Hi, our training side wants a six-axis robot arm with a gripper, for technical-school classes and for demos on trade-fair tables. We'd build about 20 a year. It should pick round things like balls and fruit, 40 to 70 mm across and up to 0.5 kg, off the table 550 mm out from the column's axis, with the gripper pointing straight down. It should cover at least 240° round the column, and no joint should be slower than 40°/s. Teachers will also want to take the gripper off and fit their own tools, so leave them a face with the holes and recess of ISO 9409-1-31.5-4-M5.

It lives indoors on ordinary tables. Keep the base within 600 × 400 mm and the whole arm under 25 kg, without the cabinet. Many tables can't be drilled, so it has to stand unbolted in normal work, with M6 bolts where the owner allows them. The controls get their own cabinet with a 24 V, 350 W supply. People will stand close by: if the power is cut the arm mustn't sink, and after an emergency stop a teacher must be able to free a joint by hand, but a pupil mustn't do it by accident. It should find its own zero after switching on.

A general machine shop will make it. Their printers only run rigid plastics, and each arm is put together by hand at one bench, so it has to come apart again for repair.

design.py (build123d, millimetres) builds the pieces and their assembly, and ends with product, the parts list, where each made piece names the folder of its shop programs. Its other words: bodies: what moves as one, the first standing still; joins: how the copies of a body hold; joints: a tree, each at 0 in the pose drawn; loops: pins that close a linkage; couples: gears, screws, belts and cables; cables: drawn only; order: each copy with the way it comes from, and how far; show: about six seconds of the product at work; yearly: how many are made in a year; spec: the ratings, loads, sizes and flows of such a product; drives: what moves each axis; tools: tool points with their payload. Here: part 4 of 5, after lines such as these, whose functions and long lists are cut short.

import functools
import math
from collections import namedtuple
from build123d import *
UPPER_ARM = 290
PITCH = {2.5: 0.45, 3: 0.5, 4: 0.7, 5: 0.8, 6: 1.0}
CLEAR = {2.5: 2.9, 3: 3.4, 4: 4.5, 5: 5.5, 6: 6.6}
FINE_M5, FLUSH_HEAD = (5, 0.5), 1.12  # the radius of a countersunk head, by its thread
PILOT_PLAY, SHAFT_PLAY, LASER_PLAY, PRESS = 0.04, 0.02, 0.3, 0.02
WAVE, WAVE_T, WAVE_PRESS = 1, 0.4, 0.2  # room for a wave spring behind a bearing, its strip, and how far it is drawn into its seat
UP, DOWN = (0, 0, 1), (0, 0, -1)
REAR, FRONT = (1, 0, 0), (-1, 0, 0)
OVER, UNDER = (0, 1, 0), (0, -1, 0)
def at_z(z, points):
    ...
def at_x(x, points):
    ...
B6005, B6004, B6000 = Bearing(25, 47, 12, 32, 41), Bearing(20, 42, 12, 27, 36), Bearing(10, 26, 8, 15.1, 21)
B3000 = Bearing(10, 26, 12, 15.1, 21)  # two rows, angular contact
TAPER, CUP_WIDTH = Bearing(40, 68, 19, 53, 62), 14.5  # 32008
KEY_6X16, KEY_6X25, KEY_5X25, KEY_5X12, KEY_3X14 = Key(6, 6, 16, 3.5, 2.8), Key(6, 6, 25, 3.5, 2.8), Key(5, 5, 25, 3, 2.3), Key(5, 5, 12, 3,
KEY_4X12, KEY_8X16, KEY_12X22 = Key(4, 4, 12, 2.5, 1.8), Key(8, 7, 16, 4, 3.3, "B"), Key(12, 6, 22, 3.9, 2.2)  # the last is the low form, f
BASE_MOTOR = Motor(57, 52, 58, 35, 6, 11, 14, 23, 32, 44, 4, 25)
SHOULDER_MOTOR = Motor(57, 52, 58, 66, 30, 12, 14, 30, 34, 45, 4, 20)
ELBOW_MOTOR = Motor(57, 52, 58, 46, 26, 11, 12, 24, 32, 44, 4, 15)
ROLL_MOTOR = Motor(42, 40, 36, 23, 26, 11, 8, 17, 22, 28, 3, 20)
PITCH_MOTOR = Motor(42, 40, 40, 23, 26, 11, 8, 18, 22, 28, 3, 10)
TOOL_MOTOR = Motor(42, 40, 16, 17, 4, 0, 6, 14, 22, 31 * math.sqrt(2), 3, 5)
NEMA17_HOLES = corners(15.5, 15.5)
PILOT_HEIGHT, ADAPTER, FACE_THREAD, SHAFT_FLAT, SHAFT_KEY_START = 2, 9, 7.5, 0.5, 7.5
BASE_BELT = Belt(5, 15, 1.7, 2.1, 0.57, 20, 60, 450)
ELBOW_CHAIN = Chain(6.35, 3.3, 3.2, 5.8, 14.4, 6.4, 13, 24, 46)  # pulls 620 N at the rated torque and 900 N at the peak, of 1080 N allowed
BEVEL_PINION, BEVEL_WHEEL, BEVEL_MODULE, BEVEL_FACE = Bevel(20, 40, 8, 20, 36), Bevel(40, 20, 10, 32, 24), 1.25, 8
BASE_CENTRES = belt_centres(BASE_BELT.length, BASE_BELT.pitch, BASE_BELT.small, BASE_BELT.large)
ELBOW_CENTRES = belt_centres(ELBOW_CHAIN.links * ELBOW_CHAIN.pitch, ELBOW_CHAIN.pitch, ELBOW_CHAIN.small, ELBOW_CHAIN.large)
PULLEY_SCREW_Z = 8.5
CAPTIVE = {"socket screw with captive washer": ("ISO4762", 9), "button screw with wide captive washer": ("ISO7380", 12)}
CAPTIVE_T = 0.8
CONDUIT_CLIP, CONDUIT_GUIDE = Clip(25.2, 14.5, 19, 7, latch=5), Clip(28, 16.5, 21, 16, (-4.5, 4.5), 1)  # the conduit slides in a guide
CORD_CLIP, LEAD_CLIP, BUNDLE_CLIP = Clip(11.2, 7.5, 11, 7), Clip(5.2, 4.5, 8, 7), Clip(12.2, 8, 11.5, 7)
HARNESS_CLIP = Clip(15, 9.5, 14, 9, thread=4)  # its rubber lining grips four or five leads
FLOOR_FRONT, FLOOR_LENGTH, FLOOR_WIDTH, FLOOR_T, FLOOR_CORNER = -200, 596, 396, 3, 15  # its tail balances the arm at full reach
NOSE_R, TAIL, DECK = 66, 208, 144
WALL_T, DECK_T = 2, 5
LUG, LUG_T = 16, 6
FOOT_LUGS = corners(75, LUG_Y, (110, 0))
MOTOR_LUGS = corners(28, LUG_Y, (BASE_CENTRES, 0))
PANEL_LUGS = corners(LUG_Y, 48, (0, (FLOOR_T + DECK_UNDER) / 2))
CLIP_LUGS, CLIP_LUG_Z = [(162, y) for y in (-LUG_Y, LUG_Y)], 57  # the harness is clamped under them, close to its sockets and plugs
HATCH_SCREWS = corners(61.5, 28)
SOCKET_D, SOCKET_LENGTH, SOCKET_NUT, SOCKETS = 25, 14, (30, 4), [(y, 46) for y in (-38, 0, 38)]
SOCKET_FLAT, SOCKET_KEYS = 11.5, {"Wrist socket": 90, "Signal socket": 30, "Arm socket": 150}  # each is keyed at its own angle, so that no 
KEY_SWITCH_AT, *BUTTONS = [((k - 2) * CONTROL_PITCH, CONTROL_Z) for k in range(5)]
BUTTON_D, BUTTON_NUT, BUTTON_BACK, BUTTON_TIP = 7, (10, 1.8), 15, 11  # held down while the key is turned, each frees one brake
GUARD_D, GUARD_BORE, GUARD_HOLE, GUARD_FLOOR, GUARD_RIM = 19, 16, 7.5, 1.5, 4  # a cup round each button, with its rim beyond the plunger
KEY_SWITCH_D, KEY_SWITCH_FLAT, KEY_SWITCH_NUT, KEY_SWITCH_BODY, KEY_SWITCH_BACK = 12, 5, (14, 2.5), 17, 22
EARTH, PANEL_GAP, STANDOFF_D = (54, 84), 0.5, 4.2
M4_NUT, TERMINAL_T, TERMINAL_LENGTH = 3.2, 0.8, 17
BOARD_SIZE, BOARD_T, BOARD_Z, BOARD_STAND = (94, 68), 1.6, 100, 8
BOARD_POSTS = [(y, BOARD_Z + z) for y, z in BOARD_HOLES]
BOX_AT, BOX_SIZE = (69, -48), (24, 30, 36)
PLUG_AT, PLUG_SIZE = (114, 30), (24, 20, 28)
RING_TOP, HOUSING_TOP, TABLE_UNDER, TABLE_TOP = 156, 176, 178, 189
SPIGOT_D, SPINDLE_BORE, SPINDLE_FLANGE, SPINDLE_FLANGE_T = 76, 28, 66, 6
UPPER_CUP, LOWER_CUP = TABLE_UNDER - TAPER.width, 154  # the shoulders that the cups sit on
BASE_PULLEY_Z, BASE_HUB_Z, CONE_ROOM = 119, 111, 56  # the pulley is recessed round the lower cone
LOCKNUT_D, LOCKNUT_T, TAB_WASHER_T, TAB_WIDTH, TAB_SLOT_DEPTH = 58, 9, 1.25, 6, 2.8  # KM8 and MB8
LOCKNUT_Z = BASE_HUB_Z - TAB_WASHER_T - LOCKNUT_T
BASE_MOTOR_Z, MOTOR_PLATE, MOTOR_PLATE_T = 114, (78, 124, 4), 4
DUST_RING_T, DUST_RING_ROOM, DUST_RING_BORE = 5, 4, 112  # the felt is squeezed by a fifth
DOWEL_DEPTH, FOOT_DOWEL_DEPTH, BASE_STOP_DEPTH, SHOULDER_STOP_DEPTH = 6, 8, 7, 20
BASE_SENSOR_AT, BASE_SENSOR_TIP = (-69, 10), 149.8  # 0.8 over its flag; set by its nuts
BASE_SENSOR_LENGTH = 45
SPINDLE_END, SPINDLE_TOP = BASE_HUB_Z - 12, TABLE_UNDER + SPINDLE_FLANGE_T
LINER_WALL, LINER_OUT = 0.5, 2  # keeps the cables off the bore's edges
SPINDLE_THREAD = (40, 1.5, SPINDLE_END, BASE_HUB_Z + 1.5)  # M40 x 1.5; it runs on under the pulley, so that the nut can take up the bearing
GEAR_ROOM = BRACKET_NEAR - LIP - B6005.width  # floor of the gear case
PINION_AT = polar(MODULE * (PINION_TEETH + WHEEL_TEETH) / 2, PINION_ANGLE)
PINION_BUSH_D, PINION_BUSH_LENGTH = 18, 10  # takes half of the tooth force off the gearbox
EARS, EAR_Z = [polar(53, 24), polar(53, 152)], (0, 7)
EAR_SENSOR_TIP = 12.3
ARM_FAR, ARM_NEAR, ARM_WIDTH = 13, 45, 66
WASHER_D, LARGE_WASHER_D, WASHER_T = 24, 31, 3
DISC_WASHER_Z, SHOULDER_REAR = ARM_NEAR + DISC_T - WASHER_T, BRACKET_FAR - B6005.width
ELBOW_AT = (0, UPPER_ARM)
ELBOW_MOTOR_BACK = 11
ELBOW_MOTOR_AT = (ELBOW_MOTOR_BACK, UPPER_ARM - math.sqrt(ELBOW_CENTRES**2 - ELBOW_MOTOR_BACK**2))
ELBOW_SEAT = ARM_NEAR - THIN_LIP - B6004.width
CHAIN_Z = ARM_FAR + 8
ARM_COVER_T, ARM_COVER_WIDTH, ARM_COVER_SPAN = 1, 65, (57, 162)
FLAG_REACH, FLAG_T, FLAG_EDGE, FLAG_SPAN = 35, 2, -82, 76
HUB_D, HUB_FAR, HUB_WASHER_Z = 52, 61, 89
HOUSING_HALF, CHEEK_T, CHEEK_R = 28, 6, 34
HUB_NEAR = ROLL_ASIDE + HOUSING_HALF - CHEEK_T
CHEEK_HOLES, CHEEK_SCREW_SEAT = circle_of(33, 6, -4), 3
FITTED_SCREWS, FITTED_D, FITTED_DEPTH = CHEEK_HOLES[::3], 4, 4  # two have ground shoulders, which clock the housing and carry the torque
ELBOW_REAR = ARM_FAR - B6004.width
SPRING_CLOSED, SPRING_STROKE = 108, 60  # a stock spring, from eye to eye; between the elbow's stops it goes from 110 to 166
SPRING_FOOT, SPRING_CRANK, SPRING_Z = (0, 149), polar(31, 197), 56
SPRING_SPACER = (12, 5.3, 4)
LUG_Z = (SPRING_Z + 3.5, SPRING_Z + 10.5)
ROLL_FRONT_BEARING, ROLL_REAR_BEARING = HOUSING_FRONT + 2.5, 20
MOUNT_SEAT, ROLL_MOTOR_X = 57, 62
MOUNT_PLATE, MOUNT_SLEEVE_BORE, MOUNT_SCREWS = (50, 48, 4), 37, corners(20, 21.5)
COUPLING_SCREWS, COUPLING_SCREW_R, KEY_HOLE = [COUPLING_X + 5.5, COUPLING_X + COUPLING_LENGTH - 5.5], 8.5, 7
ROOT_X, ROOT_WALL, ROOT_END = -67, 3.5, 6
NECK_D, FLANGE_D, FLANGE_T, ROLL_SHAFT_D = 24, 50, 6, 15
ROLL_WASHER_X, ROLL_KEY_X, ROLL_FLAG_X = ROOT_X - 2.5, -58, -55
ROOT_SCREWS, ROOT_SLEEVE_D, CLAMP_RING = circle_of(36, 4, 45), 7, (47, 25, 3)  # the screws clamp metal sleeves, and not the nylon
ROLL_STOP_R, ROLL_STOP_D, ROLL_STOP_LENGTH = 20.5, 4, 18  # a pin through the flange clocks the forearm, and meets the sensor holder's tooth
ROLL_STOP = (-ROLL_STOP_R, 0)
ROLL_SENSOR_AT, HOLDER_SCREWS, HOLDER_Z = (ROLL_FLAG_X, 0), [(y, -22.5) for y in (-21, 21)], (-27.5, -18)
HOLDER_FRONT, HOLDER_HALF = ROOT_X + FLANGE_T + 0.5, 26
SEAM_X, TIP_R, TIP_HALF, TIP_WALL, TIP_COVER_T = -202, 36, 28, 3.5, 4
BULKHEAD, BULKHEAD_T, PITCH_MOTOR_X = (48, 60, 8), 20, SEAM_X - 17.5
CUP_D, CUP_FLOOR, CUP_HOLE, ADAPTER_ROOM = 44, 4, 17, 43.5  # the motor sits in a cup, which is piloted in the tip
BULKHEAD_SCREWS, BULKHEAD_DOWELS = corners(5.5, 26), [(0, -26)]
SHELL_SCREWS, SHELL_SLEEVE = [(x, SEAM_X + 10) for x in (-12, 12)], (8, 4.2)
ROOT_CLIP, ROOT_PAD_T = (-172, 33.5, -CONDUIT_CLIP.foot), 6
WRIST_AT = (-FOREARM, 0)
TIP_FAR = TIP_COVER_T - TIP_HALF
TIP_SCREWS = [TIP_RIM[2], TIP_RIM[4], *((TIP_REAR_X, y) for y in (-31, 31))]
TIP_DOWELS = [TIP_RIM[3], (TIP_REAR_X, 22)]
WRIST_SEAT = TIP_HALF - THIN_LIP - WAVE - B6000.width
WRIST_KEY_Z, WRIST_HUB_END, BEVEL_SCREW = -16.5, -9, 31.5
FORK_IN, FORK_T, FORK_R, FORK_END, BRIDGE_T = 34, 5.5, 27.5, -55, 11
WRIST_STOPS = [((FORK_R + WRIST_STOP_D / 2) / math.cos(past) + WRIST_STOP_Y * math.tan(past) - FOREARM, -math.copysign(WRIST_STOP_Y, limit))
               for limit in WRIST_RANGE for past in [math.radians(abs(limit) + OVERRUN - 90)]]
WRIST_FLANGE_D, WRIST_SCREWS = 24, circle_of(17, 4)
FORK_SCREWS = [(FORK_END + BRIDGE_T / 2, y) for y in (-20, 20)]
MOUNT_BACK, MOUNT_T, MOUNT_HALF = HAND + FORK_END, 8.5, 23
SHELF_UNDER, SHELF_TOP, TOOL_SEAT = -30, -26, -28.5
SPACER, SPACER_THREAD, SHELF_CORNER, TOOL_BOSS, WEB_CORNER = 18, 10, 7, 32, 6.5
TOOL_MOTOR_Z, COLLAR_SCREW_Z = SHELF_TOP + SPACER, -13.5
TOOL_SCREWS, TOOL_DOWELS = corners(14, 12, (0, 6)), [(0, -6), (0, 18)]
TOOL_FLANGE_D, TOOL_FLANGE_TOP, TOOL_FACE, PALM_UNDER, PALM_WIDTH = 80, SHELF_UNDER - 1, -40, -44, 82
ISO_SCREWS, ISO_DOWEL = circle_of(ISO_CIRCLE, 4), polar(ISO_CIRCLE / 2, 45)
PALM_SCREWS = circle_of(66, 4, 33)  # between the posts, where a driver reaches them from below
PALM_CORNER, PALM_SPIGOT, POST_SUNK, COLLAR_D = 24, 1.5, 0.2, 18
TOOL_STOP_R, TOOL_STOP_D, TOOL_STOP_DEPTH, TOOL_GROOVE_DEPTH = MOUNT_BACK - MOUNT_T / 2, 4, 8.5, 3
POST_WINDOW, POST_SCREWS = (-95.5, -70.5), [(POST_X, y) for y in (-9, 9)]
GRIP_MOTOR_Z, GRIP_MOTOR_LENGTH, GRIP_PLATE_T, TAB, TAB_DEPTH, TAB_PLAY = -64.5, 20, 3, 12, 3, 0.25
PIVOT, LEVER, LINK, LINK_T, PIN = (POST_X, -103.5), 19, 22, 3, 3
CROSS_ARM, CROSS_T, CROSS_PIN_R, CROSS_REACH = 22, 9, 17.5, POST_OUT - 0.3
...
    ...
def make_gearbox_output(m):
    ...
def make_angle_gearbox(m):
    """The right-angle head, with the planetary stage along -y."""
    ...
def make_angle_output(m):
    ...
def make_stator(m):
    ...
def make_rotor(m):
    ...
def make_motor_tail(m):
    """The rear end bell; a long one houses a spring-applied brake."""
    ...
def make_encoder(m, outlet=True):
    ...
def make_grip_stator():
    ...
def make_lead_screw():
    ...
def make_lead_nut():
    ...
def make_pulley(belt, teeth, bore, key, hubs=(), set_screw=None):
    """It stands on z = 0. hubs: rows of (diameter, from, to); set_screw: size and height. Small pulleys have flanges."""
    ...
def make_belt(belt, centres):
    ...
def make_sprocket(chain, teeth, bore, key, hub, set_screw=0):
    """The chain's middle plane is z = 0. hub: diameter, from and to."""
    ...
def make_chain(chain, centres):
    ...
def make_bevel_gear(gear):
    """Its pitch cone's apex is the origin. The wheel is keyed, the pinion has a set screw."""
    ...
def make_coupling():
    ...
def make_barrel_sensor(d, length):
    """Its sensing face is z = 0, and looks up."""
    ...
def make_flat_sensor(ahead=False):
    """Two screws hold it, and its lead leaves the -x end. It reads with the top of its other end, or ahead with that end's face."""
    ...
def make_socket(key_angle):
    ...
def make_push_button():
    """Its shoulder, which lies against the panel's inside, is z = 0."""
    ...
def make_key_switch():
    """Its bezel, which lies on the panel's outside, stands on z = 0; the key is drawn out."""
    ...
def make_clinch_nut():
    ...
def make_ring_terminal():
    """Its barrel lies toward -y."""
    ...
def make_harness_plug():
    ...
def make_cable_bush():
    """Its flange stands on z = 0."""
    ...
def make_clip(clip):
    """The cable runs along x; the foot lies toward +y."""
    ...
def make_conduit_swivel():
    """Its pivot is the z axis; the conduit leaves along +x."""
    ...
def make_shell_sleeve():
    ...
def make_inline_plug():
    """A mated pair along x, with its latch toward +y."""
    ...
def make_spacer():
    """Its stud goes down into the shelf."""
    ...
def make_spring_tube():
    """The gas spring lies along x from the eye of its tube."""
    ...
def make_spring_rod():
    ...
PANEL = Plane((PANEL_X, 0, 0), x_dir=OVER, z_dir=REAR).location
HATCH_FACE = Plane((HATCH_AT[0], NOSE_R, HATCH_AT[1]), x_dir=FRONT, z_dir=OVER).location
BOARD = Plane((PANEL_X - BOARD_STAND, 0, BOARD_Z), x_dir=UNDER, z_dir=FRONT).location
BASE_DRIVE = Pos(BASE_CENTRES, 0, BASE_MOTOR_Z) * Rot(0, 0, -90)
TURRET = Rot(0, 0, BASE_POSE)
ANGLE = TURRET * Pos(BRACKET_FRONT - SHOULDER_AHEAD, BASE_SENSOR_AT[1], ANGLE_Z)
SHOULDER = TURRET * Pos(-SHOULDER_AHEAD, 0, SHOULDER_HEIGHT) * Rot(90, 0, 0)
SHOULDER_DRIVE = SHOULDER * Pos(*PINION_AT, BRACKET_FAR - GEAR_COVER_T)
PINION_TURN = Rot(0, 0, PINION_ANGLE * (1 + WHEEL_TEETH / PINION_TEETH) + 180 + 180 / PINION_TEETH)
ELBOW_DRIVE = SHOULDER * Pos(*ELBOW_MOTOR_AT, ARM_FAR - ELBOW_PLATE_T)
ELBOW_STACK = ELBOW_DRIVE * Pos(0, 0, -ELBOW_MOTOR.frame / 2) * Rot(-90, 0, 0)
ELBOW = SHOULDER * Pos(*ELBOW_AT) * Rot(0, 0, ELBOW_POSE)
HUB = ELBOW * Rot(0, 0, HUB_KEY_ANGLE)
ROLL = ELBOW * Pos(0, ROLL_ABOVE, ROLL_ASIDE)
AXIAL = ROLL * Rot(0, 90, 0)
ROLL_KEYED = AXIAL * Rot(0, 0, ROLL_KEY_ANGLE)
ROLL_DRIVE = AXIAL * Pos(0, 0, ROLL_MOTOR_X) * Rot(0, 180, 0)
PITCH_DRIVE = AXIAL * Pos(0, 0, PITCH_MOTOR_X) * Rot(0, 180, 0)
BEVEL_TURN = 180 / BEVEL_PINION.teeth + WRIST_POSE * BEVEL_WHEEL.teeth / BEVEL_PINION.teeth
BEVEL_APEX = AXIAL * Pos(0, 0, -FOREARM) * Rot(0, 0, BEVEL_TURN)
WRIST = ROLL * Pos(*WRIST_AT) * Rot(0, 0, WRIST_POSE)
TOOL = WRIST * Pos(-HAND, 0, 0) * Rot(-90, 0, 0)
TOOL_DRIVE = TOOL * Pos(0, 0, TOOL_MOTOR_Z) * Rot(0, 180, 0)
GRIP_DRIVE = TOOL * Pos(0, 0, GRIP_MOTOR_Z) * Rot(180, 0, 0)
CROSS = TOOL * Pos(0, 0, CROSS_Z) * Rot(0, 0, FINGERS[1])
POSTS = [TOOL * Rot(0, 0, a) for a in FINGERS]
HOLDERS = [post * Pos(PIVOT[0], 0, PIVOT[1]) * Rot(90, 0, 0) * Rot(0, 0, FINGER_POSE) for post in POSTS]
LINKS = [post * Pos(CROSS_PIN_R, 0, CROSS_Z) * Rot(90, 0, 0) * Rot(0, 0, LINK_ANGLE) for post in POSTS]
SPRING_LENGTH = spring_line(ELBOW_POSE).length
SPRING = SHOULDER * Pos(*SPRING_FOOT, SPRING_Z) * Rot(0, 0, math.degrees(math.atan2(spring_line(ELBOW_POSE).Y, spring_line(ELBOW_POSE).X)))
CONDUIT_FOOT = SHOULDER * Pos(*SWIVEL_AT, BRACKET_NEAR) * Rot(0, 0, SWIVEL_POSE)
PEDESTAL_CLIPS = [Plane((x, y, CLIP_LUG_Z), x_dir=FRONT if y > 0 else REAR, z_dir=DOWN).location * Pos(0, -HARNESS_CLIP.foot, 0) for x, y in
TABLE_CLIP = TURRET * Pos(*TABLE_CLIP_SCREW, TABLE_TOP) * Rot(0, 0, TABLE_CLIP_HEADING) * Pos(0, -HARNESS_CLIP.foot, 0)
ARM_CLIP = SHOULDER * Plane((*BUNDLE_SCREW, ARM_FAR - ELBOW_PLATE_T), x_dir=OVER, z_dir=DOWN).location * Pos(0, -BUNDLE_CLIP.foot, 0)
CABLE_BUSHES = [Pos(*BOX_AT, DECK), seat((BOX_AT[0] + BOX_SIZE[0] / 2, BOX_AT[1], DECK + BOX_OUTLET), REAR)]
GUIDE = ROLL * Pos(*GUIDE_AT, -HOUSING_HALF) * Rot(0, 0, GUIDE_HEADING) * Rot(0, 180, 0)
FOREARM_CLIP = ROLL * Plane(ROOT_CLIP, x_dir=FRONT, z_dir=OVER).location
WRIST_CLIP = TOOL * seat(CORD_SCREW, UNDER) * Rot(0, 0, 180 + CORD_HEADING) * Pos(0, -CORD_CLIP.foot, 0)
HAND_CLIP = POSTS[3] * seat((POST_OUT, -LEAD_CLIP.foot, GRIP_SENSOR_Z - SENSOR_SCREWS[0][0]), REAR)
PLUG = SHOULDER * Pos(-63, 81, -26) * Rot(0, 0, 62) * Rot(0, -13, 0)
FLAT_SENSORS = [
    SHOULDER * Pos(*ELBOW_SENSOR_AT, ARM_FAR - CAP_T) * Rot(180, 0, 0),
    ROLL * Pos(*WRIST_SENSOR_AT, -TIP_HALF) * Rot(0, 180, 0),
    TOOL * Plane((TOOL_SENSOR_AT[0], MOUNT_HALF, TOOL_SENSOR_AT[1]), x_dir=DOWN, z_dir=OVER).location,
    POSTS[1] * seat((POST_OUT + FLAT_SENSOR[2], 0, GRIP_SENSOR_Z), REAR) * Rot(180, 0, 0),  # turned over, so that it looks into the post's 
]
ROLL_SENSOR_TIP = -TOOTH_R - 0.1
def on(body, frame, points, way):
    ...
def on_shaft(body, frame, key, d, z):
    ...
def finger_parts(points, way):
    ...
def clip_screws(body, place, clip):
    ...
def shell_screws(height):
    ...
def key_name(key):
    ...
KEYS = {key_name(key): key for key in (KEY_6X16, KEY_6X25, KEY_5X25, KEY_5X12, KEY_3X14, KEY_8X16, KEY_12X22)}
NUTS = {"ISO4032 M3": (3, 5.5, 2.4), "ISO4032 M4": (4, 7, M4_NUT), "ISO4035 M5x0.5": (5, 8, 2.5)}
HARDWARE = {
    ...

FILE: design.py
    "Mount screw": ("ISO4762 M3x12", on("elbow housing", ROLL, at_x(ROLL_MOTOR_X, MOUNT_SCREWS), REAR)),
    "Roll motor screw": ("ISO10642 M3x10", on("elbow housing", AXIAL, at_z(MOUNT_SEAT, face_holes(ROLL_MOTOR)), DOWN)),
    "Holder screw": ("ISO4762 M4x16", on("elbow housing", ROLL, at_x(HOLDER_FRONT, HOLDER_SCREWS), FRONT)),
    "Roll sensor nut": ("ISO4035 M5x0.5", on("elbow housing", ROLL, [(*ROLL_SENSOR_AT, HOLDER_Z[0])], DOWN)),
    "Guide screw": ("ISO7380 M3x6", clip_screws("elbow housing", GUIDE, CONDUIT_GUIDE)),
    "Coupling screw": ("ISO4762 M3x12", on("forearm", AXIAL, [(COUPLING_SCREW_R, 3.5, z) for z in COUPLING_SCREWS], OVER)),
    "Roll key": (key_name(KEY_5X12), on_shaft("forearm", ROLL_KEYED, KEY_5X12, ROLL_SHAFT_D, ROLL_KEY_X)),
    "Roll end screw": ("ISO4762 M6x12", on("forearm", AXIAL, [(0, 0, ROLL_WASHER_X - WASHER_T)], DOWN)),
    "Roll lock screw": ("ISO4762 M4x5", on("forearm", ROLL_KEYED, [(0.01 - ROLL_SHAFT_D / 2 - 5, 0, ROLL_FLAG_X)], FRONT)),
    "Roll stop pin": ("hardened dowel pin 4x18", on("forearm", AXIAL, [(*ROLL_STOP, ROOT_X + FLANGE_T / 2 + ROLL_STOP_LENGTH / 2)], DOWN)),
    "Root screw": ("ISO4762 M4x14", on("forearm", AXIAL, at_z(ROOT_X - ROOT_END - CLAMP_RING[2], ROOT_SCREWS), DOWN)),
    "Root clip screw": ("ISO7380 M3x12", clip_screws("forearm", FOREARM_CLIP, CONDUIT_CLIP)),
    "Root clip nut": ("ISO4032 M3", on("forearm", FOREARM_CLIP, [(0, CONDUIT_CLIP.foot, -ROOT_PAD_T)], DOWN)),
    "Pitch motor screw": ("ISO10642 M3x10", on("forearm", AXIAL, at_z(PITCH_MOTOR_X - CUP_FLOOR, face_holes(PITCH_MOTOR)), DOWN)),
    "Bulkhead screw": ("ISO4762 M4x28", on("forearm", AXIAL, at_z(SEAM_X + BULKHEAD_T, BULKHEAD_SCREWS), UP)),
    "Bulkhead dowel": ("ISO2338 3x10", on("forearm", AXIAL, at_z(SEAM_X - DOWEL_DEPTH, BULKHEAD_DOWELS), UP)),
    "Shell screw": ("ISO10642 M3x10", shell_screws(BULKHEAD[1] / 2 + SHELL_SLEEVE[1])),
    "Tip screw": ("ISO10642 M3x10", on("forearm", ROLL, at_z(-TIP_HALF, TIP_SCREWS), DOWN)),
    "Tip dowel": ("ISO2338 3x10", on("forearm", ROLL, at_z(TIP_FAR + DOWEL_DEPTH, TIP_DOWELS), DOWN)),
    "Wrist stop pin": ("hardened dowel pin 4x14", on("forearm", ROLL, at_z(TIP_FAR, WRIST_STOPS), DOWN)),
    "Pinion screw": ("ISO4026 M4x6", on("pitch output", BEVEL_APEX, [(BEVEL_PINION.bore / 2 - SHAFT_FLAT + 6, 0, BEVEL_SCREW)], REAR)),
    "Wrist key": (key_name(KEY_3X14), on_shaft("wrist", WRIST, KEY_3X14, B6000.bore, WRIST_KEY_Z)),
    "Wrist screw": ("ISO7380 M3x10", on("wrist", WRIST, at_z(FORK_IN + FORK_T, WRIST_SCREWS), UP)),
    "Fork screw": ("ISO7380 M4x12", on("wrist", WRIST, at_z(-FORK_IN - FORK_T, FORK_SCREWS), DOWN)),
    "Wrist end screw": ("ISO7380 M5x12", on("wrist", WRIST, [(0, 0, -FORK_IN - FORK_T)], DOWN)),
    "Tool mount screw": ("ISO10642 M4x16", on("wrist", TOOL, at_x(MOUNT_BACK - MOUNT_T, TOOL_SCREWS), FRONT)),
    "Tool mount dowel": ("ISO2338 3x16", on("wrist", TOOL, at_x(MOUNT_BACK + 9, TOOL_DOWELS), FRONT)),
    "Tool motor screw": ("ISO4762 M3x45", on("wrist", TOOL, at_z(TOOL_MOTOR_Z + TOOL_MOTOR.gearbox + TOOL_MOTOR.stack + TOOL_MOTOR.tail, NEMA17_HOLES), UP)),
    "Tool stop pin": ("hardened dowel pin 4x12", on("wrist", TOOL, [(TOOL_STOP_R, 0, SHELF_UNDER + TOOL_STOP_DEPTH)], DOWN)),
    "Cord clip screw": ("ISO7380 M3x6", clip_screws("wrist", WRIST_CLIP, CORD_CLIP) + clip_screws("hand", HAND_CLIP, LEAD_CLIP)),
    "Collar screw": ("ISO4026 M3x6", on("hand", TOOL, [(SHAFT_FLAT - TOOL_MOTOR.shaft / 2 - 6, 0, COLLAR_SCREW_Z)], FRONT)),
    "Flange screw": ("ISO4762 M4x8", on("hand", TOOL, at_z(PALM_UNDER, PALM_SCREWS), DOWN)),
    "Flange dowel": ("ISO2338 5x8", on("hand", TOOL, [(*ISO_DOWEL, PALM_UNDER + 0.5)], UP)),
    "Post screw": ("ISO10642 M3x10", on("hand", TOOL, at_z(TOOL_FACE - POST_SUNK, all_round(POST_SCREWS)), UP)),
    "Grip motor screw": ("ISO4762 M3x6", on("hand", GRIP_DRIVE, at_z(GRIP_PLATE_T, NEMA17_HOLES), UP)),
    "Nut screw": ("ISO4762 M3x12", on("cross", CROSS, at_z(-CROSS_T / 2, NUT_SCREWS), DOWN)),
    "Cross flag screw": ("ISO10642 M3x8", on("cross", CROSS, [(CROSS_REACH, 0, 0)], REAR)),
    "Cross pin": ("knurled dowel pin 3x20", [copy for link in LINKS for copy in on("cross", link, [(0, 0, -10)], UP)]),
    "Finger pin": ("ISO2338 3x18", finger_parts(at_z(-HOLDER_WIDTH / 2, [(0, 0), (-LEVER, 0)]), UP)),
    "Finger screw": ("ISO4762 M2.5x18", finger_parts(at_z(HOLDER_WIDTH / 2, FINGER_SCREWS), UP)),
}


@functools.cache
def standard_part(standard):
    if standard in KEYS:
        return make_key(KEYS[standard])
    if standard in NUTS:
        return make_nut(*NUTS[standard])
    if standard.startswith("ISO2338") or "pin" in standard:
        return (make_knurled_pin if "knurled" in standard else make_pin)(*map(float, standard.split()[-1].split("x")))
    return make_screw(standard)


def hardware(name):
    standard, copies = HARDWARE[name]
    return [place * standard_part(standard) for _, place in copies]


BASE_PULLEY_HUB = [(52, BASE_HUB_Z - BASE_PULLEY_Z, LOWER_CUP - TAPER.width - BASE_PULLEY_Z)]
ELBOW_SPROCKET_HUB, MOTOR_SPROCKET_HUB = (27, ARM_FAR - CHAIN_Z, ELBOW_SEAT - CHAIN_Z), (18, -6.5, 6.5)
CHAIN_TURN = math.degrees(math.atan2(ELBOW_MOTOR_AT[1] - UPPER_ARM, ELBOW_MOTOR_BACK))
FLIP = Rot(180, 0, 0)

if __name__ == "__main__":
    lug, end_washer, clinch_nut, button = make_pedestal_lug(), make_end_washer(), make_clinch_nut(), make_push_button()
    cone, cup, spacer, harness_clip, guard, sensor_post = make_taper_cone(), make_taper_cup(), make_spacer(), make_clip(HARNESS_CLIP), make_button_guard(), make_sensor_post()
    sockets = [PANEL * Pos(x, y, WALL_T) * make_socket(angle) for (x, y), angle in zip(SOCKETS, SOCKET_KEYS.values())]
    root_sleeve, shell_sleeve, fitted_screw = washer(ROOT_SLEEVE_D, CLEAR[4], ROOT_END), make_shell_sleeve(), make_shoulder_screw(FITTED_D, 6, 3, 7, SHAFT_PLAY / 2)
    standoff, socket_nut, small_sensor, flat_sensor = washer(STANDOFF_D, 3, BOARD_STAND + WALL_T), make_nut(SOCKET_D, *SOCKET_NUT), make_barrel_sensor(5, 25), make_flat_sensor()
    post, link, holder, finger, finger_sleeve = make_gripper_post(), make_finger_link(), make_finger_holder(), make_finger(), washer(*FINGER_SLEEVE, FINGER_WIDTHS[0])
    taper_places = [Pos(0, 0, UPPER_CUP), Pos(0, 0, LOWER_CUP) * FLIP]
    shoulder_bearings = [SHOULDER * Pos(0, 0, z) for z in (GEAR_ROOM, SHOULDER_REAR)]
    elbow_bearings = [ELBOW * Pos(0, 0, z) for z in (ELBOW_SEAT, ELBOW_REAR)]
    roll_bearings = [AXIAL * Pos(0, 0, z) for z in (ROLL_FRONT_BEARING, ROLL_REAR_BEARING)]
    wrist_bearings = [WRIST * Pos(0, 0, z) for z in (WRIST_SEAT, TIP_FAR - B6000.width)]
    assembly = Compound(children=[
        make_floor_plate(),  # Floor plate-1
        make_pedestal_wall(),  # Pedestal wall-1
        make_pedestal_top(),  # Pedestal top-1
        *[HATCH_FACE * Pos(x, y, -WALL_T) * FLIP * clinch_nut for x, y in HATCH_SCREWS],  # Hatch nut
        HATCH_FACE * make_hatch_cover(),  # Hatch cover-1
        *[Pos(x, y, FLOOR_T) * lug for x, y in FOOT_LUGS],  # Pedestal lug
        *[Pos(x, y, BASE_MOTOR_Z + MOTOR_PLATE_T) * lug for x, y in MOTOR_LUGS],  # Pedestal lug
        *[PANEL * Pos(x, y, -LUG_T) * lug for x, y in PANEL_LUGS],  # Pedestal lug
        *[Pos(x, y, CLIP_LUG_Z) * lug for x, y in CLIP_LUGS],  # Pedestal lug
        *[place * harness_clip for place in (*PEDESTAL_CLIPS, TABLE_CLIP)],  # Harness clip
        PANEL * make_rear_panel(),  # Rear panel-1
        *[PANEL * Pos(x, y, WALL_T) * FLIP * standoff for x, y in BOARD_POSTS],  # Board standoff
        BOARD * make_interface_board(),  # Interface board-1
        sockets[0],  # Wrist socket-1
        sockets[1],  # Signal socket-1
        sockets[2],  # Arm socket-1
        *[PANEL * Pos(x, y) * button for x, y in BUTTONS],  # Release button
        *[PANEL * Pos(x, y, WALL_T) * guard for x, y in BUTTONS],  # Button guard
        *[PANEL * Pos(x, y, WALL_T + GUARD_FLOOR) * make_nut(BUTTON_D, *BUTTON_NUT) for x, y in BUTTONS],  # Button nut
        PANEL * Pos(*KEY_SWITCH_AT, WALL_T) * make_key_switch(),  # Key switch-1
        PANEL * Pos(*KEY_SWITCH_AT, -KEY_SWITCH_NUT[1]) * make_nut(KEY_SWITCH_D, *KEY_SWITCH_NUT),  # Key switch nut-1
        *[PANEL * Pos(x, y, -SOCKET_NUT[1]) * socket_nut for x, y in SOCKETS],  # Socket nut
        PANEL * Pos(*EARTH, -M4_NUT - TERMINAL_T) * make_ring_terminal(),  # Earth terminal-1
        Pos(*BOX_AT, DECK) * make_junction_box(),  # Junction box-1
        *[place * make_cable_bush() for place in CABLE_BUSHES],  # Cable bush
        Pos(*PLUG_AT, DECK) * make_harness_plug(),  # Harness plug-1
        make_base_ring(),  # Base ring-1
        make_bearing_housing(),  # Bearing housing-1
        Pos(0, 0, TABLE_UNDER - DUST_RING_ROOM) * make_dust_ring(),  # Dust ring-1
        *[place * cup for place in taper_places],  # Base bearing cup
        *[place * cone for place in taper_places],  # Base bearing cone
        Pos(0, 0, BASE_MOTOR_Z) * make_base_motor_plate(),  # Base motor plate-1
        BASE_DRIVE * make_gearbox(BASE_MOTOR),  # Base gearbox-1
        BASE_DRIVE * make_gearbox_output(BASE_MOTOR),  # Base gearbox output-1
        BASE_DRIVE * make_stator(BASE_MOTOR),  # Base stator-1
        BASE_DRIVE * make_rotor(BASE_MOTOR),  # Base rotor-1
        BASE_DRIVE * make_motor_tail(BASE_MOTOR),  # Base end bell-1
        BASE_DRIVE * make_encoder(BASE_MOTOR),  # Base encoder-1
        BASE_DRIVE * Pos(0, 0, BASE_PULLEY_Z - BASE_MOTOR_Z) * make_pulley(BASE_BELT, BASE_BELT.small, BASE_MOTOR.shaft, KEY_5X12, set_screw=(4, PULLEY_SCREW_Z)),  # Base motor pulley-1
        Pos(0, 0, BASE_PULLEY_Z) * make_belt(BASE_BELT, BASE_CENTRES),  # Base belt-1
        TURRET * Pos(0, 0, BASE_PULLEY_Z) * make_pulley(BASE_BELT, BASE_BELT.large, TAPER.bore, KEY_12X22, BASE_PULLEY_HUB),  # Spindle pulley-1

        TURRET * Pos(0, 0, LOCKNUT_Z + LOCKNUT_T) * make_tab_washer(),  # Tab washer-1
        TURRET * Pos(0, 0, LOCKNUT_Z) * make_locknut(),  # Locknut-1
        TURRET * make_spindle(),  # Spindle-1
        TURRET * Pos(0, 0, SPINDLE_END - LINER_OUT) * washer(SPINDLE_BORE - 0.1, SPINDLE_BORE - 2 * LINER_WALL, SPINDLE_TOP - SPINDLE_END + 2 * LINER_OUT),  # Cable liner-1
        TURRET * make_turntable(),  # Turntable-1
        ANGLE * make_sensor_angle(),  # Sensor angle-1
        TURRET * Pos(*BASE_SENSOR_AT, BASE_SENSOR_TIP) * FLIP * make_barrel_sensor(5, BASE_SENSOR_LENGTH),  # Base sensor-1
        SHOULDER * make_shoulder_bracket(),  # Shoulder bracket-1
        SHOULDER * make_gear_cover(),  # Gear cover-1
        *[place * make_outer_ring(B6005) for place in shoulder_bearings],  # Shoulder bearing outer
        *[place * make_inner_ring(B6005) for place in shoulder_bearings],  # Shoulder bearing inner
        SHOULDER * Pos(0, 0, SHOULDER_REAR - WAVE) * make_wave_spring(B6005),  # Shoulder wave spring-1
        SHOULDER_DRIVE * make_gearbox(SHOULDER_MOTOR),  # Shoulder gearbox-1
        SHOULDER_DRIVE * PINION_TURN * make_gearbox_output(SHOULDER_MOTOR),  # Shoulder gearbox output-1
        SHOULDER_DRIVE * make_stator(SHOULDER_MOTOR),  # Shoulder stator-1
        SHOULDER_DRIVE * make_rotor(SHOULDER_MOTOR),  # Shoulder rotor-1
        SHOULDER_DRIVE * make_motor_tail(SHOULDER_MOTOR),  # Shoulder brake-1
        SHOULDER_DRIVE * make_encoder(SHOULDER_MOTOR),  # Shoulder encoder-1
        SHOULDER * Pos(*PINION_AT) * PINION_TURN * make_shoulder_pinion(),  # Shoulder pinion-1
        SHOULDER * Pos(*PINION_AT, GEAR_ROOM) * bearing_ring(SHOULDER_MOTOR.shaft + 0.04, PINION_BUSH_D, PINION_BUSH_LENGTH),  # Pinion bush-1
        SHOULDER * make_shoulder_wheel(),  # Shoulder wheel-1
        SHOULDER * make_shoulder_shaft(),  # Shoulder shaft-1
        SHOULDER * Pos(0, 0, SHOULDER_REAR - WASHER_T) * make_large_end_washer(),  # Large end washer-1
        *[SHOULDER * Pos(x, y, EAR_SENSOR_TIP) * small_sensor for x, y in EARS],  # Barrel sensor
        CONDUIT_FOOT * make_conduit_swivel(),  # Conduit swivel-1
        CONDUIT_FOOT * make_shoulder_screw(5, 4, 4, 6),  # Swivel screw-1
        GUIDE * make_clip(CONDUIT_GUIDE),  # Conduit guide-1
        ARM_CLIP * make_clip(BUNDLE_CLIP),  # Bundle clip-1
        FOREARM_CLIP * make_clip(CONDUIT_CLIP),  # Conduit clip-1
        WRIST_CLIP * make_clip(CORD_CLIP),  # Cord clip-1
        HAND_CLIP * make_clip(LEAD_CLIP),  # Lead clip-1
        PLUG * make_inline_plug(),  # Inline plug-1
        SHOULDER * make_shoulder_disc(),  # Shoulder disc-1
        SHOULDER * Pos(0, 0, DISC_WASHER_Z) * make_disc_washer(),  # Disc washer-1
        SHOULDER * make_upper_arm(),  # Upper arm-1
        SHOULDER * Pos(0, 0, ARM_FAR - ARM_COVER_T) * make_arm_cover(),  # Arm cover-1
        SHOULDER * make_elbow_motor_plate(),  # Elbow motor plate-1
        SHOULDER * make_elbow_cap(),  # Elbow cap-1
        ELBOW_DRIVE * make_angle_gearbox(ELBOW_MOTOR),  # Elbow gearbox-1
        ELBOW_DRIVE * make_angle_output(ELBOW_MOTOR),  # Elbow gearbox output-1
        ELBOW_STACK * make_stator(ELBOW_MOTOR),  # Elbow stator-1
        ELBOW_STACK * make_rotor(ELBOW_MOTOR),  # Elbow rotor-1
        ELBOW_STACK * make_motor_tail(ELBOW_MOTOR),  # Elbow brake-1
        ELBOW_STACK * make_encoder(ELBOW_MOTOR),  # Elbow encoder-1
        SHOULDER * Pos(*ELBOW_MOTOR_AT, CHAIN_Z) * make_sprocket(ELBOW_CHAIN, ELBOW_CHAIN.small, ELBOW_MOTOR.shaft, KEY_4X12, MOTOR_SPROCKET_HUB, 3),  # Motor sprocket-1
        SHOULDER * Pos(*ELBOW_AT, CHAIN_Z) * Rot(0, 0, CHAIN_TURN) * make_chain(ELBOW_CHAIN, ELBOW_CENTRES),  # Elbow chain-1
        HUB * Pos(0, 0, CHAIN_Z) * make_sprocket(ELBOW_CHAIN, ELBOW_CHAIN.large, B6004.bore, KEY_6X16, ELBOW_SPROCKET_HUB),  # Elbow sprocket-1
        *[place * make_outer_ring(B6004) for place in elbow_bearings],  # Elbow bearing outer
        *[place * make_inner_ring(B6004) for place in elbow_bearings],  # Elbow bearing inner
        SHOULDER * Pos(*ELBOW_AT, ELBOW_REAR - WAVE) * make_wave_spring(B6004),  # Elbow wave spring-1
        *[FLAT_SENSORS[k] * flat_sensor for k in (0, 1, 3)],  # Flat sensor
        FLAT_SENSORS[2] * make_flat_sensor(ahead=True),  # Front sensor-1
        HUB * make_elbow_shaft(),  # Elbow shaft-1
        HUB * make_elbow_hub(),  # Elbow hub-1
        HUB * Pos(0, 0, HUB_WASHER_Z) * end_washer,  # End washer-1
        *[ELBOW * Pos(x, y, HUB_NEAR + CHEEK_T - CHEEK_SCREW_SEAT - 6) * fitted_screw for x, y in FITTED_SCREWS],  # Fitted screw
        HUB * Pos(0, 0, ELBOW_REAR - WASHER_T) * make_flag_washer(),  # Flag washer-1
        HUB * Pos(0, 0, ELBOW_REAR - WASHER_T - FLAG_T) * make_elbow_flag(),  # Elbow flag-1
        SPRING * make_spring_tube(),  # Gas spring tube-1
        SPRING * Pos(SPRING_LENGTH, 0, 0) * make_spring_rod(),  # Gas spring rod-1
        SHOULDER * Pos(*SPRING_FOOT, ARM_NEAR) * washer(*SPRING_SPACER),  # Spring spacer-1
        SHOULDER * Pos(*SPRING_FOOT, ARM_NEAR + SPRING_SPACER[2]) * make_shoulder_screw(6, 14, 5, 11),  # Spring foot screw-1
        ELBOW * Pos(*SPRING_CRANK, LUG_Z[0]) * FLIP * make_shoulder_screw(5, 7, 4, 6),  # Spring crank screw-1
        ELBOW * make_spring_lug(),  # Spring lug-1
        ROLL * make_elbow_housing(),  # Elbow housing-1
        AXIAL * make_roll_motor_mount(),  # Roll motor mount-1
        ROLL_DRIVE * make_gearbox(ROLL_MOTOR),  # Roll gearbox-1
        ROLL_DRIVE * make_gearbox_output(ROLL_MOTOR),  # Roll gearbox output-1
        ROLL_DRIVE * make_stator(ROLL_MOTOR),  # Roll stator-1
        ROLL_DRIVE * make_rotor(ROLL_MOTOR),  # Roll rotor-1
        ROLL_DRIVE * make_motor_tail(ROLL_MOTOR),  # Roll brake-1
        ROLL_DRIVE * make_encoder(ROLL_MOTOR),  # Roll encoder-1
        AXIAL * make_coupling(),  # Roll coupling-1
        *[place * make_outer_ring(B6004) for place in roll_bearings],  # Roll bearing outer
        *[place * make_inner_ring(B6004) for place in roll_bearings],  # Roll bearing inner
        AXIAL * Pos(0, 0, ROLL_REAR_BEARING + B6004.width + WAVE) * FLIP * make_wave_spring(B6004),  # Roll wave spring-1
        AXIAL * make_sensor_holder(),  # Sensor holder-1
        ROLL * Pos(*ROLL_SENSOR_AT, ROLL_SENSOR_TIP) * small_sensor,  # Barrel sensor-3
        ROLL_KEYED * make_roll_shaft(),  # Roll shaft-1
        ROLL_KEYED * make_roll_flange(),  # Roll flange-1
        AXIAL * Pos(0, 0, ROLL_WASHER_X - WASHER_T) * end_washer,  # End washer-2
        AXIAL * make_forearm_root(),  # Forearm root-1
        *[AXIAL * Pos(x, y, ROOT_X - ROOT_END) * root_sleeve for x, y in ROOT_SCREWS],  # Root sleeve
        AXIAL * Pos(0, 0, ROOT_X - ROOT_END - CLAMP_RING[2]) * make_clamp_ring(),  # Clamp ring-1
        *[place * shell_sleeve for _, place in shell_screws(BULKHEAD[1] / 2)],  # Shell sleeve
        AXIAL * make_pitch_motor_mount(),  # Pitch motor mount-1
        PITCH_DRIVE * make_gearbox(PITCH_MOTOR),  # Pitch gearbox-1
        PITCH_DRIVE * Rot(0, 0, 180 - BEVEL_TURN) * make_gearbox_output(PITCH_MOTOR),  # Pitch gearbox output-1
        PITCH_DRIVE * make_stator(PITCH_MOTOR),  # Pitch stator-1
        PITCH_DRIVE * make_rotor(PITCH_MOTOR),  # Pitch rotor-1
        PITCH_DRIVE * make_motor_tail(PITCH_MOTOR),  # Pitch brake-1
        PITCH_DRIVE * make_encoder(PITCH_MOTOR, outlet=False),  # Pitch encoder-1
        ROLL * make_forearm_tip(),  # Forearm tip-1
        ROLL * make_tip_cover(),  # Tip cover-1
        BEVEL_APEX * make_bevel_gear(BEVEL_PINION),  # Bevel pinion-1
        WRIST * FLIP * make_bevel_gear(BEVEL_WHEEL),  # Bevel wheel-1
        *[place * make_outer_ring(B6000) for place in wrist_bearings],  # Wrist bearing outer
        *[place * make_inner_ring(B6000) for place in wrist_bearings],  # Wrist bearing inner
        ROLL * Pos(*WRIST_AT, WRIST_SEAT + B6000.width + WAVE) * FLIP * make_wave_spring(B6000),  # Wrist wave spring-1
        WRIST * make_wrist_shaft(),  # Wrist shaft-1
        WRIST * make_wrist_sleeve(),  # Wrist sleeve-1
        WRIST * make_wrist_bracket(),  # Wrist bracket-1
        WRIST * make_far_cheek(),  # Far cheek-1
        TOOL * make_tool_mount(),  # Tool mount-1
        TOOL * Pos(0, 0, TOOL_SEAT) * make_outer_ring(B3000),  # Tool bearing outer-1
        TOOL * Pos(0, 0, TOOL_SEAT) * make_inner_ring(B3000),  # Tool bearing inner-1
        *[TOOL * Pos(x, y, SHELF_TOP) * spacer for x, y in NEMA17_HOLES],  # Brass spacer
        TOOL_DRIVE * make_gearbox(TOOL_MOTOR),  # Tool gearbox-1
        TOOL_DRIVE * make_gearbox_output(TOOL_MOTOR),  # Tool gearbox output-1
        TOOL_DRIVE * make_stator(TOOL_MOTOR),  # Tool stator-1
        TOOL_DRIVE * make_rotor(TOOL_MOTOR),  # Tool rotor-1
        TOOL_DRIVE * make_motor_tail(TOOL_MOTOR),  # Tool end bell-1
        TOOL * make_tool_collar(),  # Tool collar-1
        TOOL * make_bearing_cap(),  # Bearing cap-1
        TOOL * make_tool_flange(),  # Tool flange-1
        TOOL * make_palm_plate(),  # Palm plate-1
        *[POSTS[k] * post for k in (0, 2)],  # Gripper post
        *[POSTS[k] * sensor_post for k in (1, 3)],  # Sensor post
        GRIP_DRIVE * make_grip_motor_plate(),  # Grip motor plate-1
        GRIP_DRIVE * make_grip_stator(),  # Grip stator-1
        GRIP_DRIVE * make_lead_screw(),  # Lead screw-1
        CROSS * Pos(0, 0, CROSS_T / 2) * make_lead_nut(),  # Lead nut-1
        CROSS * make_gripper_cross(),  # Gripper cross-1
        *[place * Pos(0, 0, -LINK_T / 2) * link for place in LINKS],  # Finger link
        *[place * holder for place in HOLDERS],  # Finger holder
        *[place * finger for place in HOLDERS],  # Finger
        *[place * finger_sleeve for _, place in finger_parts(at_z(-FINGER_WIDTHS[0] / 2, FINGER_SCREWS), UP)],  # Finger sleeve
        *hardware("Floor screw"),  # Floor screw
        *hardware("Housing screw"),  # Housing screw
        *hardware("Base flag screw"),  # Base flag screw
        *hardware("Base motor screw"),  # Base motor screw
        *hardware("Base pulley screw"),  # Base pulley screw
        *hardware("Motor plate screw"),  # Motor plate screw
        *hardware("Harness clip screw"),  # Harness clip screw
        *hardware("Panel screw"),  # Panel screw
        *hardware("Hatch screw"),  # Hatch screw
        *hardware("Board screw"),  # Board screw
        *hardware("Earth screw"),  # Earth screw
        *hardware("Earth nut"),  # Earth nut
        *hardware("Box screw"),  # Box screw
        *hardware("Plug screw"),  # Plug screw
        *hardware("Spindle screw"),  # Spindle screw
        *hardware("Spindle key"),  # Spindle key
        *hardware("Bracket screw"),  # Bracket screw
        *hardware("Bracket dowel"),  # Bracket dowel
        *hardware("Base stop pin"),  # Base stop pin
        *hardware("Angle screw"),  # Angle screw
        *hardware("Base sensor nut"),  # Base sensor nut
        *hardware("Gear cover screw"),  # Gear cover screw
        *hardware("Gear cover dowel"),  # Gear cover dowel
        *hardware("Shoulder motor screw"),  # Shoulder motor screw
        *hardware("Shoulder sensor nut"),  # Shoulder sensor nut
        *hardware("Wheel key"),  # Wheel key
        *hardware("Disc key"),  # Disc key
        *hardware("Wheel end screw"),  # Wheel end screw
        *hardware("Disc end screw"),  # Disc end screw
        *hardware("Disc screw"),  # Disc screw
        *hardware("Shoulder stop pin"),  # Shoulder stop pin
        *hardware("Arm cover screw"),  # Arm cover screw
        *hardware("Elbow motor screw"),  # Elbow motor screw
        *hardware("Sprocket screw"),  # Sprocket screw
        *hardware("Elbow plate bolt"),  # Elbow plate bolt
        *hardware("Elbow plate screw"),  # Elbow plate screw
        *hardware("Bundle clip screw"),  # Bundle clip screw
        *hardware("Cap screw"),  # Cap screw
        *hardware("Cap dowel"),  # Cap dowel
        *hardware("Elbow stop pin"),  # Elbow stop pin
        *hardware("Tie nut"),  # Tie nut
        *hardware("Tie screw"),  # Tie screw
        *hardware("Sensor screw"),  # Sensor screw
        *hardware("Grip sensor screw"),  # Grip sensor screw
        *hardware("Sprocket key"),  # Sprocket key
        *hardware("Hub key"),  # Hub key
        *hardware("Sprocket end screw"),  # Sprocket end screw
        *hardware("Flag dowel"),  # Flag dowel
        *hardware("Hub end screw"),  # Hub end screw
        *hardware("Cheek screw"),  # Cheek screw
        *hardware("Lug screw"),  # Lug screw
        *hardware("Mount screw"),  # Mount screw
        *hardware("Roll motor screw"),  # Roll motor screw
        *hardware("Holder screw"),  # Holder screw
        *hardware("Roll sensor nut"),  # Roll sensor nut
        *hardware("Guide screw"),  # Guide screw
        *hardware("Coupling screw"),  # Coupling screw
        *hardware("Roll key"),  # Roll key
        *hardware("Roll end screw"),  # Roll end screw
        *hardware("Roll lock screw"),  # Roll lock screw
        *hardware("Roll stop pin"),  # Roll stop pin
        *hardware("Root screw"),  # Root screw
        *hardware("Root clip screw"),  # Root clip screw
        *hardware("Root clip nut"),  # Root clip nut
        *hardware("Pitch motor screw"),  # Pitch motor screw
        *hardware("Bulkhead screw"),  # Bulkhead screw
        *hardware("Bulkhead dowel"),  # Bulkhead dowel
        *hardware("Shell screw"),  # Shell screw
        *hardware("Tip screw"),  # Tip screw
        *hardware("Tip dowel"),  # Tip dowel
        *hardware("Wrist stop pin"),  # Wrist stop pin
        *hardware("Pinion screw"),  # Pinion screw
        *hardware("Wrist key"),  # Wrist key
        *hardware("Wrist screw"),  # Wrist screw
        *hardware("Fork screw"),  # Fork screw
        *hardware("Wrist end screw"),  # Wrist end screw
        *hardware("Tool mount screw"),  # Tool mount screw
        *hardware("Tool mount dowel"),  # Tool mount dowel
        *hardware("Tool motor screw"),  # Tool motor screw
        *hardware("Tool stop pin"),  # Tool stop pin
        *hardware("Cord clip screw"),  # Cord clip screw
        *hardware("Collar screw"),  # Collar screw
        *hardware("Flange screw"),  # Flange screw
        *hardware("Flange dowel"),  # Flange dowel
        *hardware("Post screw"),  # Post screw
        *hardware("Grip motor screw"),  # Grip motor screw
        *hardware("Nut screw"),  # Nut screw
        *hardware("Cross flag screw"),  # Cross flag screw
        *hardware("Cross pin"),  # Cross pin
        *hardware("Finger pin"),  # Finger pin
        *hardware("Finger screw"),  # Finger screw
    ])


# ================================================================ the product
def point(frame, *p):
    return [round(v, 3) for v in (frame * Pos(*p)).position]


def heading(frame, way):
    return [round(v, 6) for v in (frame * Pos(*way)).position - frame.position]


def one(*names):
    return [name if name[-1].isdigit() else f"{name}-1" for name in names]


def several(name, count):
    return [f"{name}-{k}" for k in range(1, count + 1)]


def finger_sleeves(k):
    return [f"Finger sleeve-{n}" for n in (2 * k - 1, 2 * k)]


RED, GOLD = "#8c1c22 paint", "#c69a38 paint"
ALUMINIUM, STEEL, SHAFT_STEEL, GEAR_STEEL, STAINLESS = "aluminium 6061-T6", "mild steel S235", "steel C45", "case-hardening steel 16MnCr5", "stainless steel 304"
BRIGHT, BLACK = "aluminium", "black paint"
MADE = {
    "Floor plate": (STEEL, RED), "Pedestal wall": (STEEL, RED), "Pedestal top": (STEEL, RED), "Pedestal lug": (STEEL, RED), "Rear panel": (STEEL, RED),
    "Interface board": ("FR4", "green"), "Junction box": (ALUMINIUM, "#9fa4a8 paint"), "Base motor plate": ("aluminium 5052-H32", BRIGHT),
    "Base ring": (ALUMINIUM, BRIGHT), "Bearing housing": (ALUMINIUM, "#38302c paint"), "Dust ring": ("felt", "dark grey felt"),
    "Spindle": (SHAFT_STEEL, "blackened steel"), "Turntable": (ALUMINIUM, RED), "Sensor angle": ("aluminium 5052-H32", BRIGHT),
    "Shoulder bracket": (ALUMINIUM, RED), "Gear cover": (ALUMINIUM, RED), "Shoulder shaft": (SHAFT_STEEL, "blackened steel"),
    "Shoulder wheel": (GEAR_STEEL, "steel"), "Shoulder pinion": (GEAR_STEEL, "steel"), "Shoulder disc": (SHAFT_STEEL, GOLD),
    "End washer": (STAINLESS, "stainless steel"), "Large end washer": (STAINLESS, "stainless steel"),
    "Upper arm": (ALUMINIUM, GOLD), "Arm cover": ("aluminium 5052-H32", GOLD), "Elbow motor plate": (ALUMINIUM, GOLD), "Elbow cap": (ALUMINIUM, GOLD),
    "Elbow shaft": (SHAFT_STEEL, "blackened steel"), "Elbow hub": (ALUMINIUM, BRIGHT), "Elbow flag": (STEEL, "zinc steel"), "Spring lug": (ALUMINIUM, BLACK),
    "Elbow housing": (ALUMINIUM, RED), "Roll motor mount": (ALUMINIUM, BRIGHT), "Sensor holder": (ALUMINIUM, BRIGHT),
    "Roll shaft": (SHAFT_STEEL, "blackened steel"), "Roll flange": ("brass C360", "brass"),
    "Forearm root": ("PA12", GOLD), "Pitch motor mount": (ALUMINIUM, BRIGHT), "Forearm tip": (ALUMINIUM, GOLD), "Tip cover": (ALUMINIUM, GOLD),
    "Wrist shaft": (SHAFT_STEEL, "blackened steel"), "Wrist sleeve": (ALUMINIUM, BRIGHT),
    "Wrist bracket": (ALUMINIUM, RED), "Far cheek": (ALUMINIUM, RED), "Tool mount": (ALUMINIUM, "white paint"),
    "Tool flange": ("aluminium 7075-T6", BRIGHT), "Tool collar": ("stainless steel 303", "stainless steel"),
    "Palm plate": (ALUMINIUM, BRIGHT), "Gripper post": (ALUMINIUM, BLACK), "Grip motor plate": ("aluminium 5052-H32", BRIGHT), "Gripper cross": ("acetal (POM)", "white plastic"),
    "Finger link": (STAINLESS, "stainless steel"), "Finger holder": (ALUMINIUM, BRIGHT), "Finger": ("TPU", "#2456b4 plastic"),  # 95 Shore A; moulded, as the shop prints no polyurethane
    "Disc washer": (STEEL, GOLD), "Sensor post": (ALUMINIUM, BLACK), "Flag washer": (STAINLESS, "stainless steel"), "Bearing cap": (ALUMINIUM, BRIGHT),
    "Hatch cover": ("aluminium 5052-H32", RED), "Clamp ring": ("aluminium 5052-H32", BRIGHT), "Button guard": (ALUMINIUM, BRIGHT),
}


def thread(d, pitch, start, end, male=False):
    return {"male": male, "d": d, "pitch": pitch, "from": list(start), "to": list(end)}


def bought(name, material, finish, grams, threads=()):
    return {"bought": name, "material": material, "finish": finish, "grams": grams, **({"threads": list(threads)} if threads else {})}


def tail_name(m):
    return "brake" if m.tail > 10 else "end bell"


def motor_parts(axis, m):
    return one(*(f"{axis} {part}" for part in ("gearbox", "gearbox output", "stator", "rotor", tail_name(m), "encoder")[:6 if m.encoder else 5]))


def motor_case(axis, m):
    return [copy for copy in motor_parts(axis, m) if "output" not in copy and "rotor" not in copy]


def gearmotor(axis, m, name, grams):
    case = BRIGHT if m.encoder else "black paint"
    looks = [("steel", case), ("steel", "steel"), ("steel", "black paint"), ("steel", "steel"), ("aluminium", case), ("plastic", "black plastic")]
    holes = [thread(m.screw, PITCH[m.screw], (x, y, 0), (x, y, -FACE_THREAD)) for x, y in face_holes(m) if m.encoder]
    return {copy[:-2]: bought(name, *look, g, holes * (k == 0)) for k, (copy, look, g) in enumerate(zip(motor_parts(axis, m), looks, grams))}


def pulley_name(belt, teeth, bore):
    return f"timing pulley HTD {belt.pitch}M, {teeth} teeth, {belt.width} wide, bore {bore}"


def belt_name(belt):
    return f"timing belt HTD {belt.length}-{belt.pitch}M-{belt.width}, high-torque grade"


def sprocket_name(teeth, bore):
    return f"duplex sprocket ANSI 25-2, {teeth} teeth, keyed bore {bore}, hardened teeth"


def bevel_name(gear):
    return f"bevel gear, module {BEVEL_MODULE}, {gear.teeth} teeth to mate with {gear.mate}, bore {gear.bore}, case-hardened"


def wave_spring(bearing, newtons, grams):
    return {**bought(f"wave spring for a bearing of {bearing.outside}, free height 2.5, {newtons} N at {WAVE}", "spring steel", "blackened steel", grams), "flexible": True}


def panel_socket(name, poles):
    return bought(f"round panel socket M25 x 1 with a flat, {poles} poles, 5 A, keyed at {SOCKET_KEYS[name]} degrees", "brass", "nickel", 45, [thread(SOCKET_D, 1, (0, 0, 0), (0, 0, -SOCKET_LENGTH), True)])


def small_part(standard, finish):
    grams = lambda: round(standard_part(standard).volume * STEEL_DENSITY, 1)
    if standard.split(" M")[0] in CAPTIVE:
        d, length = map(float, standard.split(" M")[1].split("x"))
        return bought(standard, "steel", finish, grams(), [thread(d, PITCH[d], (0, 0, 0), (0, 0, CAPTIVE_T - length), True)])
    if "pin" in standard:  # the hardened ones are ISO 8734
        return bought(standard, "hardened steel" if "hardened" in standard else "steel", "steel", grams())
    return {"bought": standard, **({"material": "steel"} if standard in KEYS else {}), "finish": finish}


STEEL_DENSITY = 0.00785
SCREW_FINISH = {"Disc screw": GOLD, "Disc end screw": "blackened steel", "Coupling screw": "blackened steel", "Cross flag screw": "blackened steel", "Tie screw": "brass", "Tie nut": "brass"}
GRIP_MOTOR = "stepper NEMA 17 x 20, 24 V 1 A 0.13 N m, with lead screw Tr8x2 and brass nut"
# It lifts the forearm with up to 5 N m, which is not set against the elbow drive's load
GAS_SPRING = f"gas spring 4/12, 140 N, stroke {SPRING_STROKE}, {SPRING_CLOSED + SPRING_STROKE} from eye to eye"
pieces = {
    **{name: {"folder": name.lower().replace(" ", "_"), "material": material, "finish": finish} for name, (material, finish) in MADE.items()},
    **{name: small_part(standard, SCREW_FINISH.get(name, "stainless steel")) for name, (standard, _) in HARDWARE.items()},
    **gearmotor("Base", BASE_MOTOR, "closed-loop stepper NEMA 23, 24 V 2.8 A 0.6 N m, with planetary gearbox 25:1", (450, 130, 325, 100, 40, 45)),
    **gearmotor("Shoulder", SHOULDER_MOTOR, "closed-loop stepper NEMA 23, 24 V 3 A 2 N m, with power-off brake and planetary gearbox 20:1", (450, 130, 690, 230, 280, 45)),
    **gearmotor("Elbow", ELBOW_MOTOR, "closed-loop stepper NEMA 23, 24 V 2.8 A 1.2 N m, with power-off brake and right-angle planetary gearbox 15:1 for 1 kN of radial load", (580, 110, 440, 150, 250, 45)),
    **gearmotor("Roll", ROLL_MOTOR, "closed-loop stepper NEMA 17, 24 V 1.7 A 0.4 N m, with power-off brake and planetary gearbox 20:1", (190, 45, 170, 60, 125, 35)),
    **gearmotor("Pitch", PITCH_MOTOR, "closed-loop stepper NEMA 17, 24 V 1.7 A 0.4 N m, with power-off brake and planetary gearbox 10:1", (180, 45, 170, 60, 125, 30)),
    **gearmotor("Tool", TOOL_MOTOR, "stepper NEMA 17, 24 V 1 A 0.2 N m, with flat planetary gearbox 5:1", (85, 20, 115, 35, 15)),
    "Grip stator": bought(GRIP_MOTOR, "steel", "black paint", 115, [thread(3, 0.5, (x, y, 0), (x, y, -4.5)) for x, y in NEMA17_HOLES]),
    "Lead screw": bought(GRIP_MOTOR, "steel", "steel", 38),
    "Lead nut": bought(GRIP_MOTOR, "brass", "brass", 11, [thread(3, 0.5, (x, y, 0), (x, y, 3.5)) for x, y in NUT_SCREWS]),
    "Base bearing cup": bought("cup of tapered roller bearing 32008, 68 x 14.5", "steel", "steel", 90),
    "Base bearing cone": bought("cone of tapered roller bearing 32008, bore 40 x 19", "steel", "steel", 180),
    **{f"{axis} bearing {ring}": {"bought": f"BEARING {size}"} for axis, size in (("Shoulder", 6005), ("Elbow", 6004), ("Roll", 6004), ("Wrist", 6000)) for ring in ("inner", "outer")},
    **{f"Tool bearing {ring}": bought("double-row angular contact ball bearing 3000-2RS, 10 x 26 x 12", "bearing steel", "steel", grams) for ring, grams in (("inner", 8), ("outer", 17))},
    "Shoulder wave spring": wave_spring(B6005, 130, 1), "Elbow wave spring": wave_spring(B6004, 100, 1), "Roll wave spring": wave_spring(B6004, 100, 1), "Wrist wave spring": wave_spring(B6000, 60, 0.5),
    "Locknut": bought("bearing locknut KM8, M40 x 1.5", "steel", "steel", 85, [thread(*SPINDLE_THREAD[:2], (0, 0, 0), (0, 0, LOCKNUT_T))]),
    "Tab washer": bought("bearing lock washer MB8", "steel", "steel", 12),
    "Base motor pulley": bought(pulley_name(BASE_BELT, BASE_BELT.small, BASE_MOTOR.shaft), "aluminium", BRIGHT, 24, [thread(4, 0.7, (-13, 0, PULLEY_SCREW_Z), (-BASE_MOTOR.shaft / 2, 0, PULLEY_SCREW_Z))]),
    "Spindle pulley": bought(pulley_name(BASE_BELT, BASE_BELT.large, TAPER.bore), "aluminium", BRIGHT, 170),
    "Motor sprocket": bought(sprocket_name(ELBOW_CHAIN.small, ELBOW_MOTOR.shaft), "steel", "blackened steel", 26, [thread(3, 0.5, (-9, 0, 0), (-ELBOW_MOTOR.shaft / 2, 0, 0))]),
    "Elbow sprocket": bought(sprocket_name(ELBOW_CHAIN.large, B6004.bore), "steel", "blackened steel", 112),
    "Base belt": bought(belt_name(BASE_BELT), "rubber", "black rubber", 27),
    "Elbow chain": bought(f"duplex roller chain ANSI 25-2, {ELBOW_CHAIN.links} links, endless, greased", "steel", "steel", 80),
    "Bevel pinion": bought(bevel_name(BEVEL_PINION), "hardened steel", "blackened steel", 35, [thread(4, 0.7, *((d / 2, 0, BEVEL_SCREW) for d in (BEVEL_PINION.hub, BEVEL_PINION.bore)))]),
    "Bevel wheel": bought(bevel_name(BEVEL_WHEEL), "hardened steel", "blackened steel", 108),
    "Root sleeve": bought("round spacer 7 x 4.5 x 6", "brass", "brass", 1),
    "Finger sleeve": bought("round spacer 4 x 2.7 x 13", "brass", "brass", 0.8),
    "Shell sleeve": bought("countersunk bush for M3, 8 x 4.2", "brass", "brass", 1.2),
    "Fitted screw": bought("low-head shoulder screw 4 x 6, M3", "steel", "stainless steel", 1.5, [thread(3, 0.5, (0, 0, 0), (0, 0, -7), True)]),
    "Pinion bush": bought("bronze bush 14 x 18 x 10", "bronze", "bronze", 9),
    "Roll coupling": bought("rigid steel clamp coupling 25 x 23, bores 8 and 10, 8 N m", "steel", "blackened steel", 68, [thread(3, 0.5, (COUPLING_SCREW_R, -0.5, z), (COUPLING_SCREW_R, -9, z)) for z in COUPLING_SCREWS]),
    "Gas spring tube": bought(GAS_SPRING, "steel", "#a9adb0 paint", 42),
    "Gas spring rod": bought(GAS_SPRING, "steel", "chrome", 13),
    "Spring spacer": bought("round spacer 12 x 5.3 x 4", "steel", "stainless steel", 3),
    "Spring foot screw": bought("low-head shoulder screw 6 x 14, M5", "steel", "stainless steel", 6, [thread(5, 0.8, (0, 0, 0), (0, 0, -11), True)]),
    "Swivel screw": bought("low-head shoulder screw 5 x 4, M4", "steel", "blackened steel", 2, [thread(4, 0.7, (0, 0, 0), (0, 0, -6), True)]),
    "Spring crank screw": bought("low-head shoulder screw 5 x 7, M4", "steel", "blackened steel", 3, [thread(4, 0.7, (0, 0, 0), (0, 0, -6), True)]),
    "Base sensor": bought("all-metal inductive sensor M5 x 0.5 x 45, range 1.5, NPN, 24 V 10 mA, with a short lead and a keyed plug", "steel", "stainless steel", 5, [thread(*FINE_M5, (0, 0, -2), (0, 0, -BASE_SENSOR_LENGTH), True)]),
    "Barrel sensor": bought("all-metal inductive sensor M5 x 0.5 x 25, range 1.5, NPN, 24 V 10 mA, with a short lead and a keyed plug", "steel", "stainless steel", 3, [thread(*FINE_M5, (0, 0, -2), (0, 0, -25), True)]),

    "Flat sensor": bought("flat all-metal inductive sensor 23 x 8 x 5, top-sensing, range 2, NPN, 24 V 10 mA, with a short lead and a keyed plug", "plastic", "black plastic", 2),
    "Front sensor": bought("flat all-metal inductive sensor 23 x 8 x 5, front-sensing, range 2, NPN, 24 V 10 mA, with a short lead and a keyed plug", "plastic", "black plastic", 2),
    **{name: panel_socket(name, poles) for name, poles in zip(SOCKET_KEYS, (30, 19, 30))},
    "Release button": bought("panel push button M7 x 0.75, normally open, 24 V 1 A", "plastic", "black plastic", 3, [thread(BUTTON_D, 0.75, (0, 0, 0), (0, 0, 6), True)]),
    "Button nut": bought("panel nut M7 x 0.75", "brass", "nickel", 0.7, [thread(BUTTON_D, 0.75, (0, 0, 0), (0, 0, BUTTON_NUT[1]))]),
    "Key switch": bought("panel key switch M12 x 1 with a flat, off-on, key free only when off, 24 V 1 A", "zinc", "nickel", 12, [thread(KEY_SWITCH_D, 1, (0, 0, 0), (0, 0, -KEY_SWITCH_BODY), True)]),
    "Key switch nut": bought("panel nut M12 x 1", "brass", "nickel", 1.2, [thread(KEY_SWITCH_D, 1, (0, 0, 0), (0, 0, KEY_SWITCH_NUT[1]))]),
    "Hatch nut": {"bought": "CLINCH M3"},
    "Socket nut": bought("panel nut M25 x 1", "brass", "nickel", 9, [thread(SOCKET_D, 1, (0, 0, 0), (0, 0, SOCKET_NUT[1]))]),
    "Harness plug": bought("keyed nylon panel plug and socket, 6 poles, 3 A", "PA6", "white plastic", 11),
    "Board standoff": {"bought": "STANDOFF M3x10"},
    "Brass spacer": bought("hexagon spacer M3 x 18, male and female", "brass", "brass", 3.5, [thread(3, 0.5, (0, 0, SPACER), (0, 0, SPACER - SPACER_THREAD)), thread(3, 0.5, (0, 0, 0), (0, 0, SHELF_UNDER - SHELF_TOP), True)]),
    "Earth terminal": bought("crimp ring terminal M4", "copper", "nickel", 1),
    "Cable liner": bought("nylon tube 28 x 27", "PA6", "white plastic", 4),
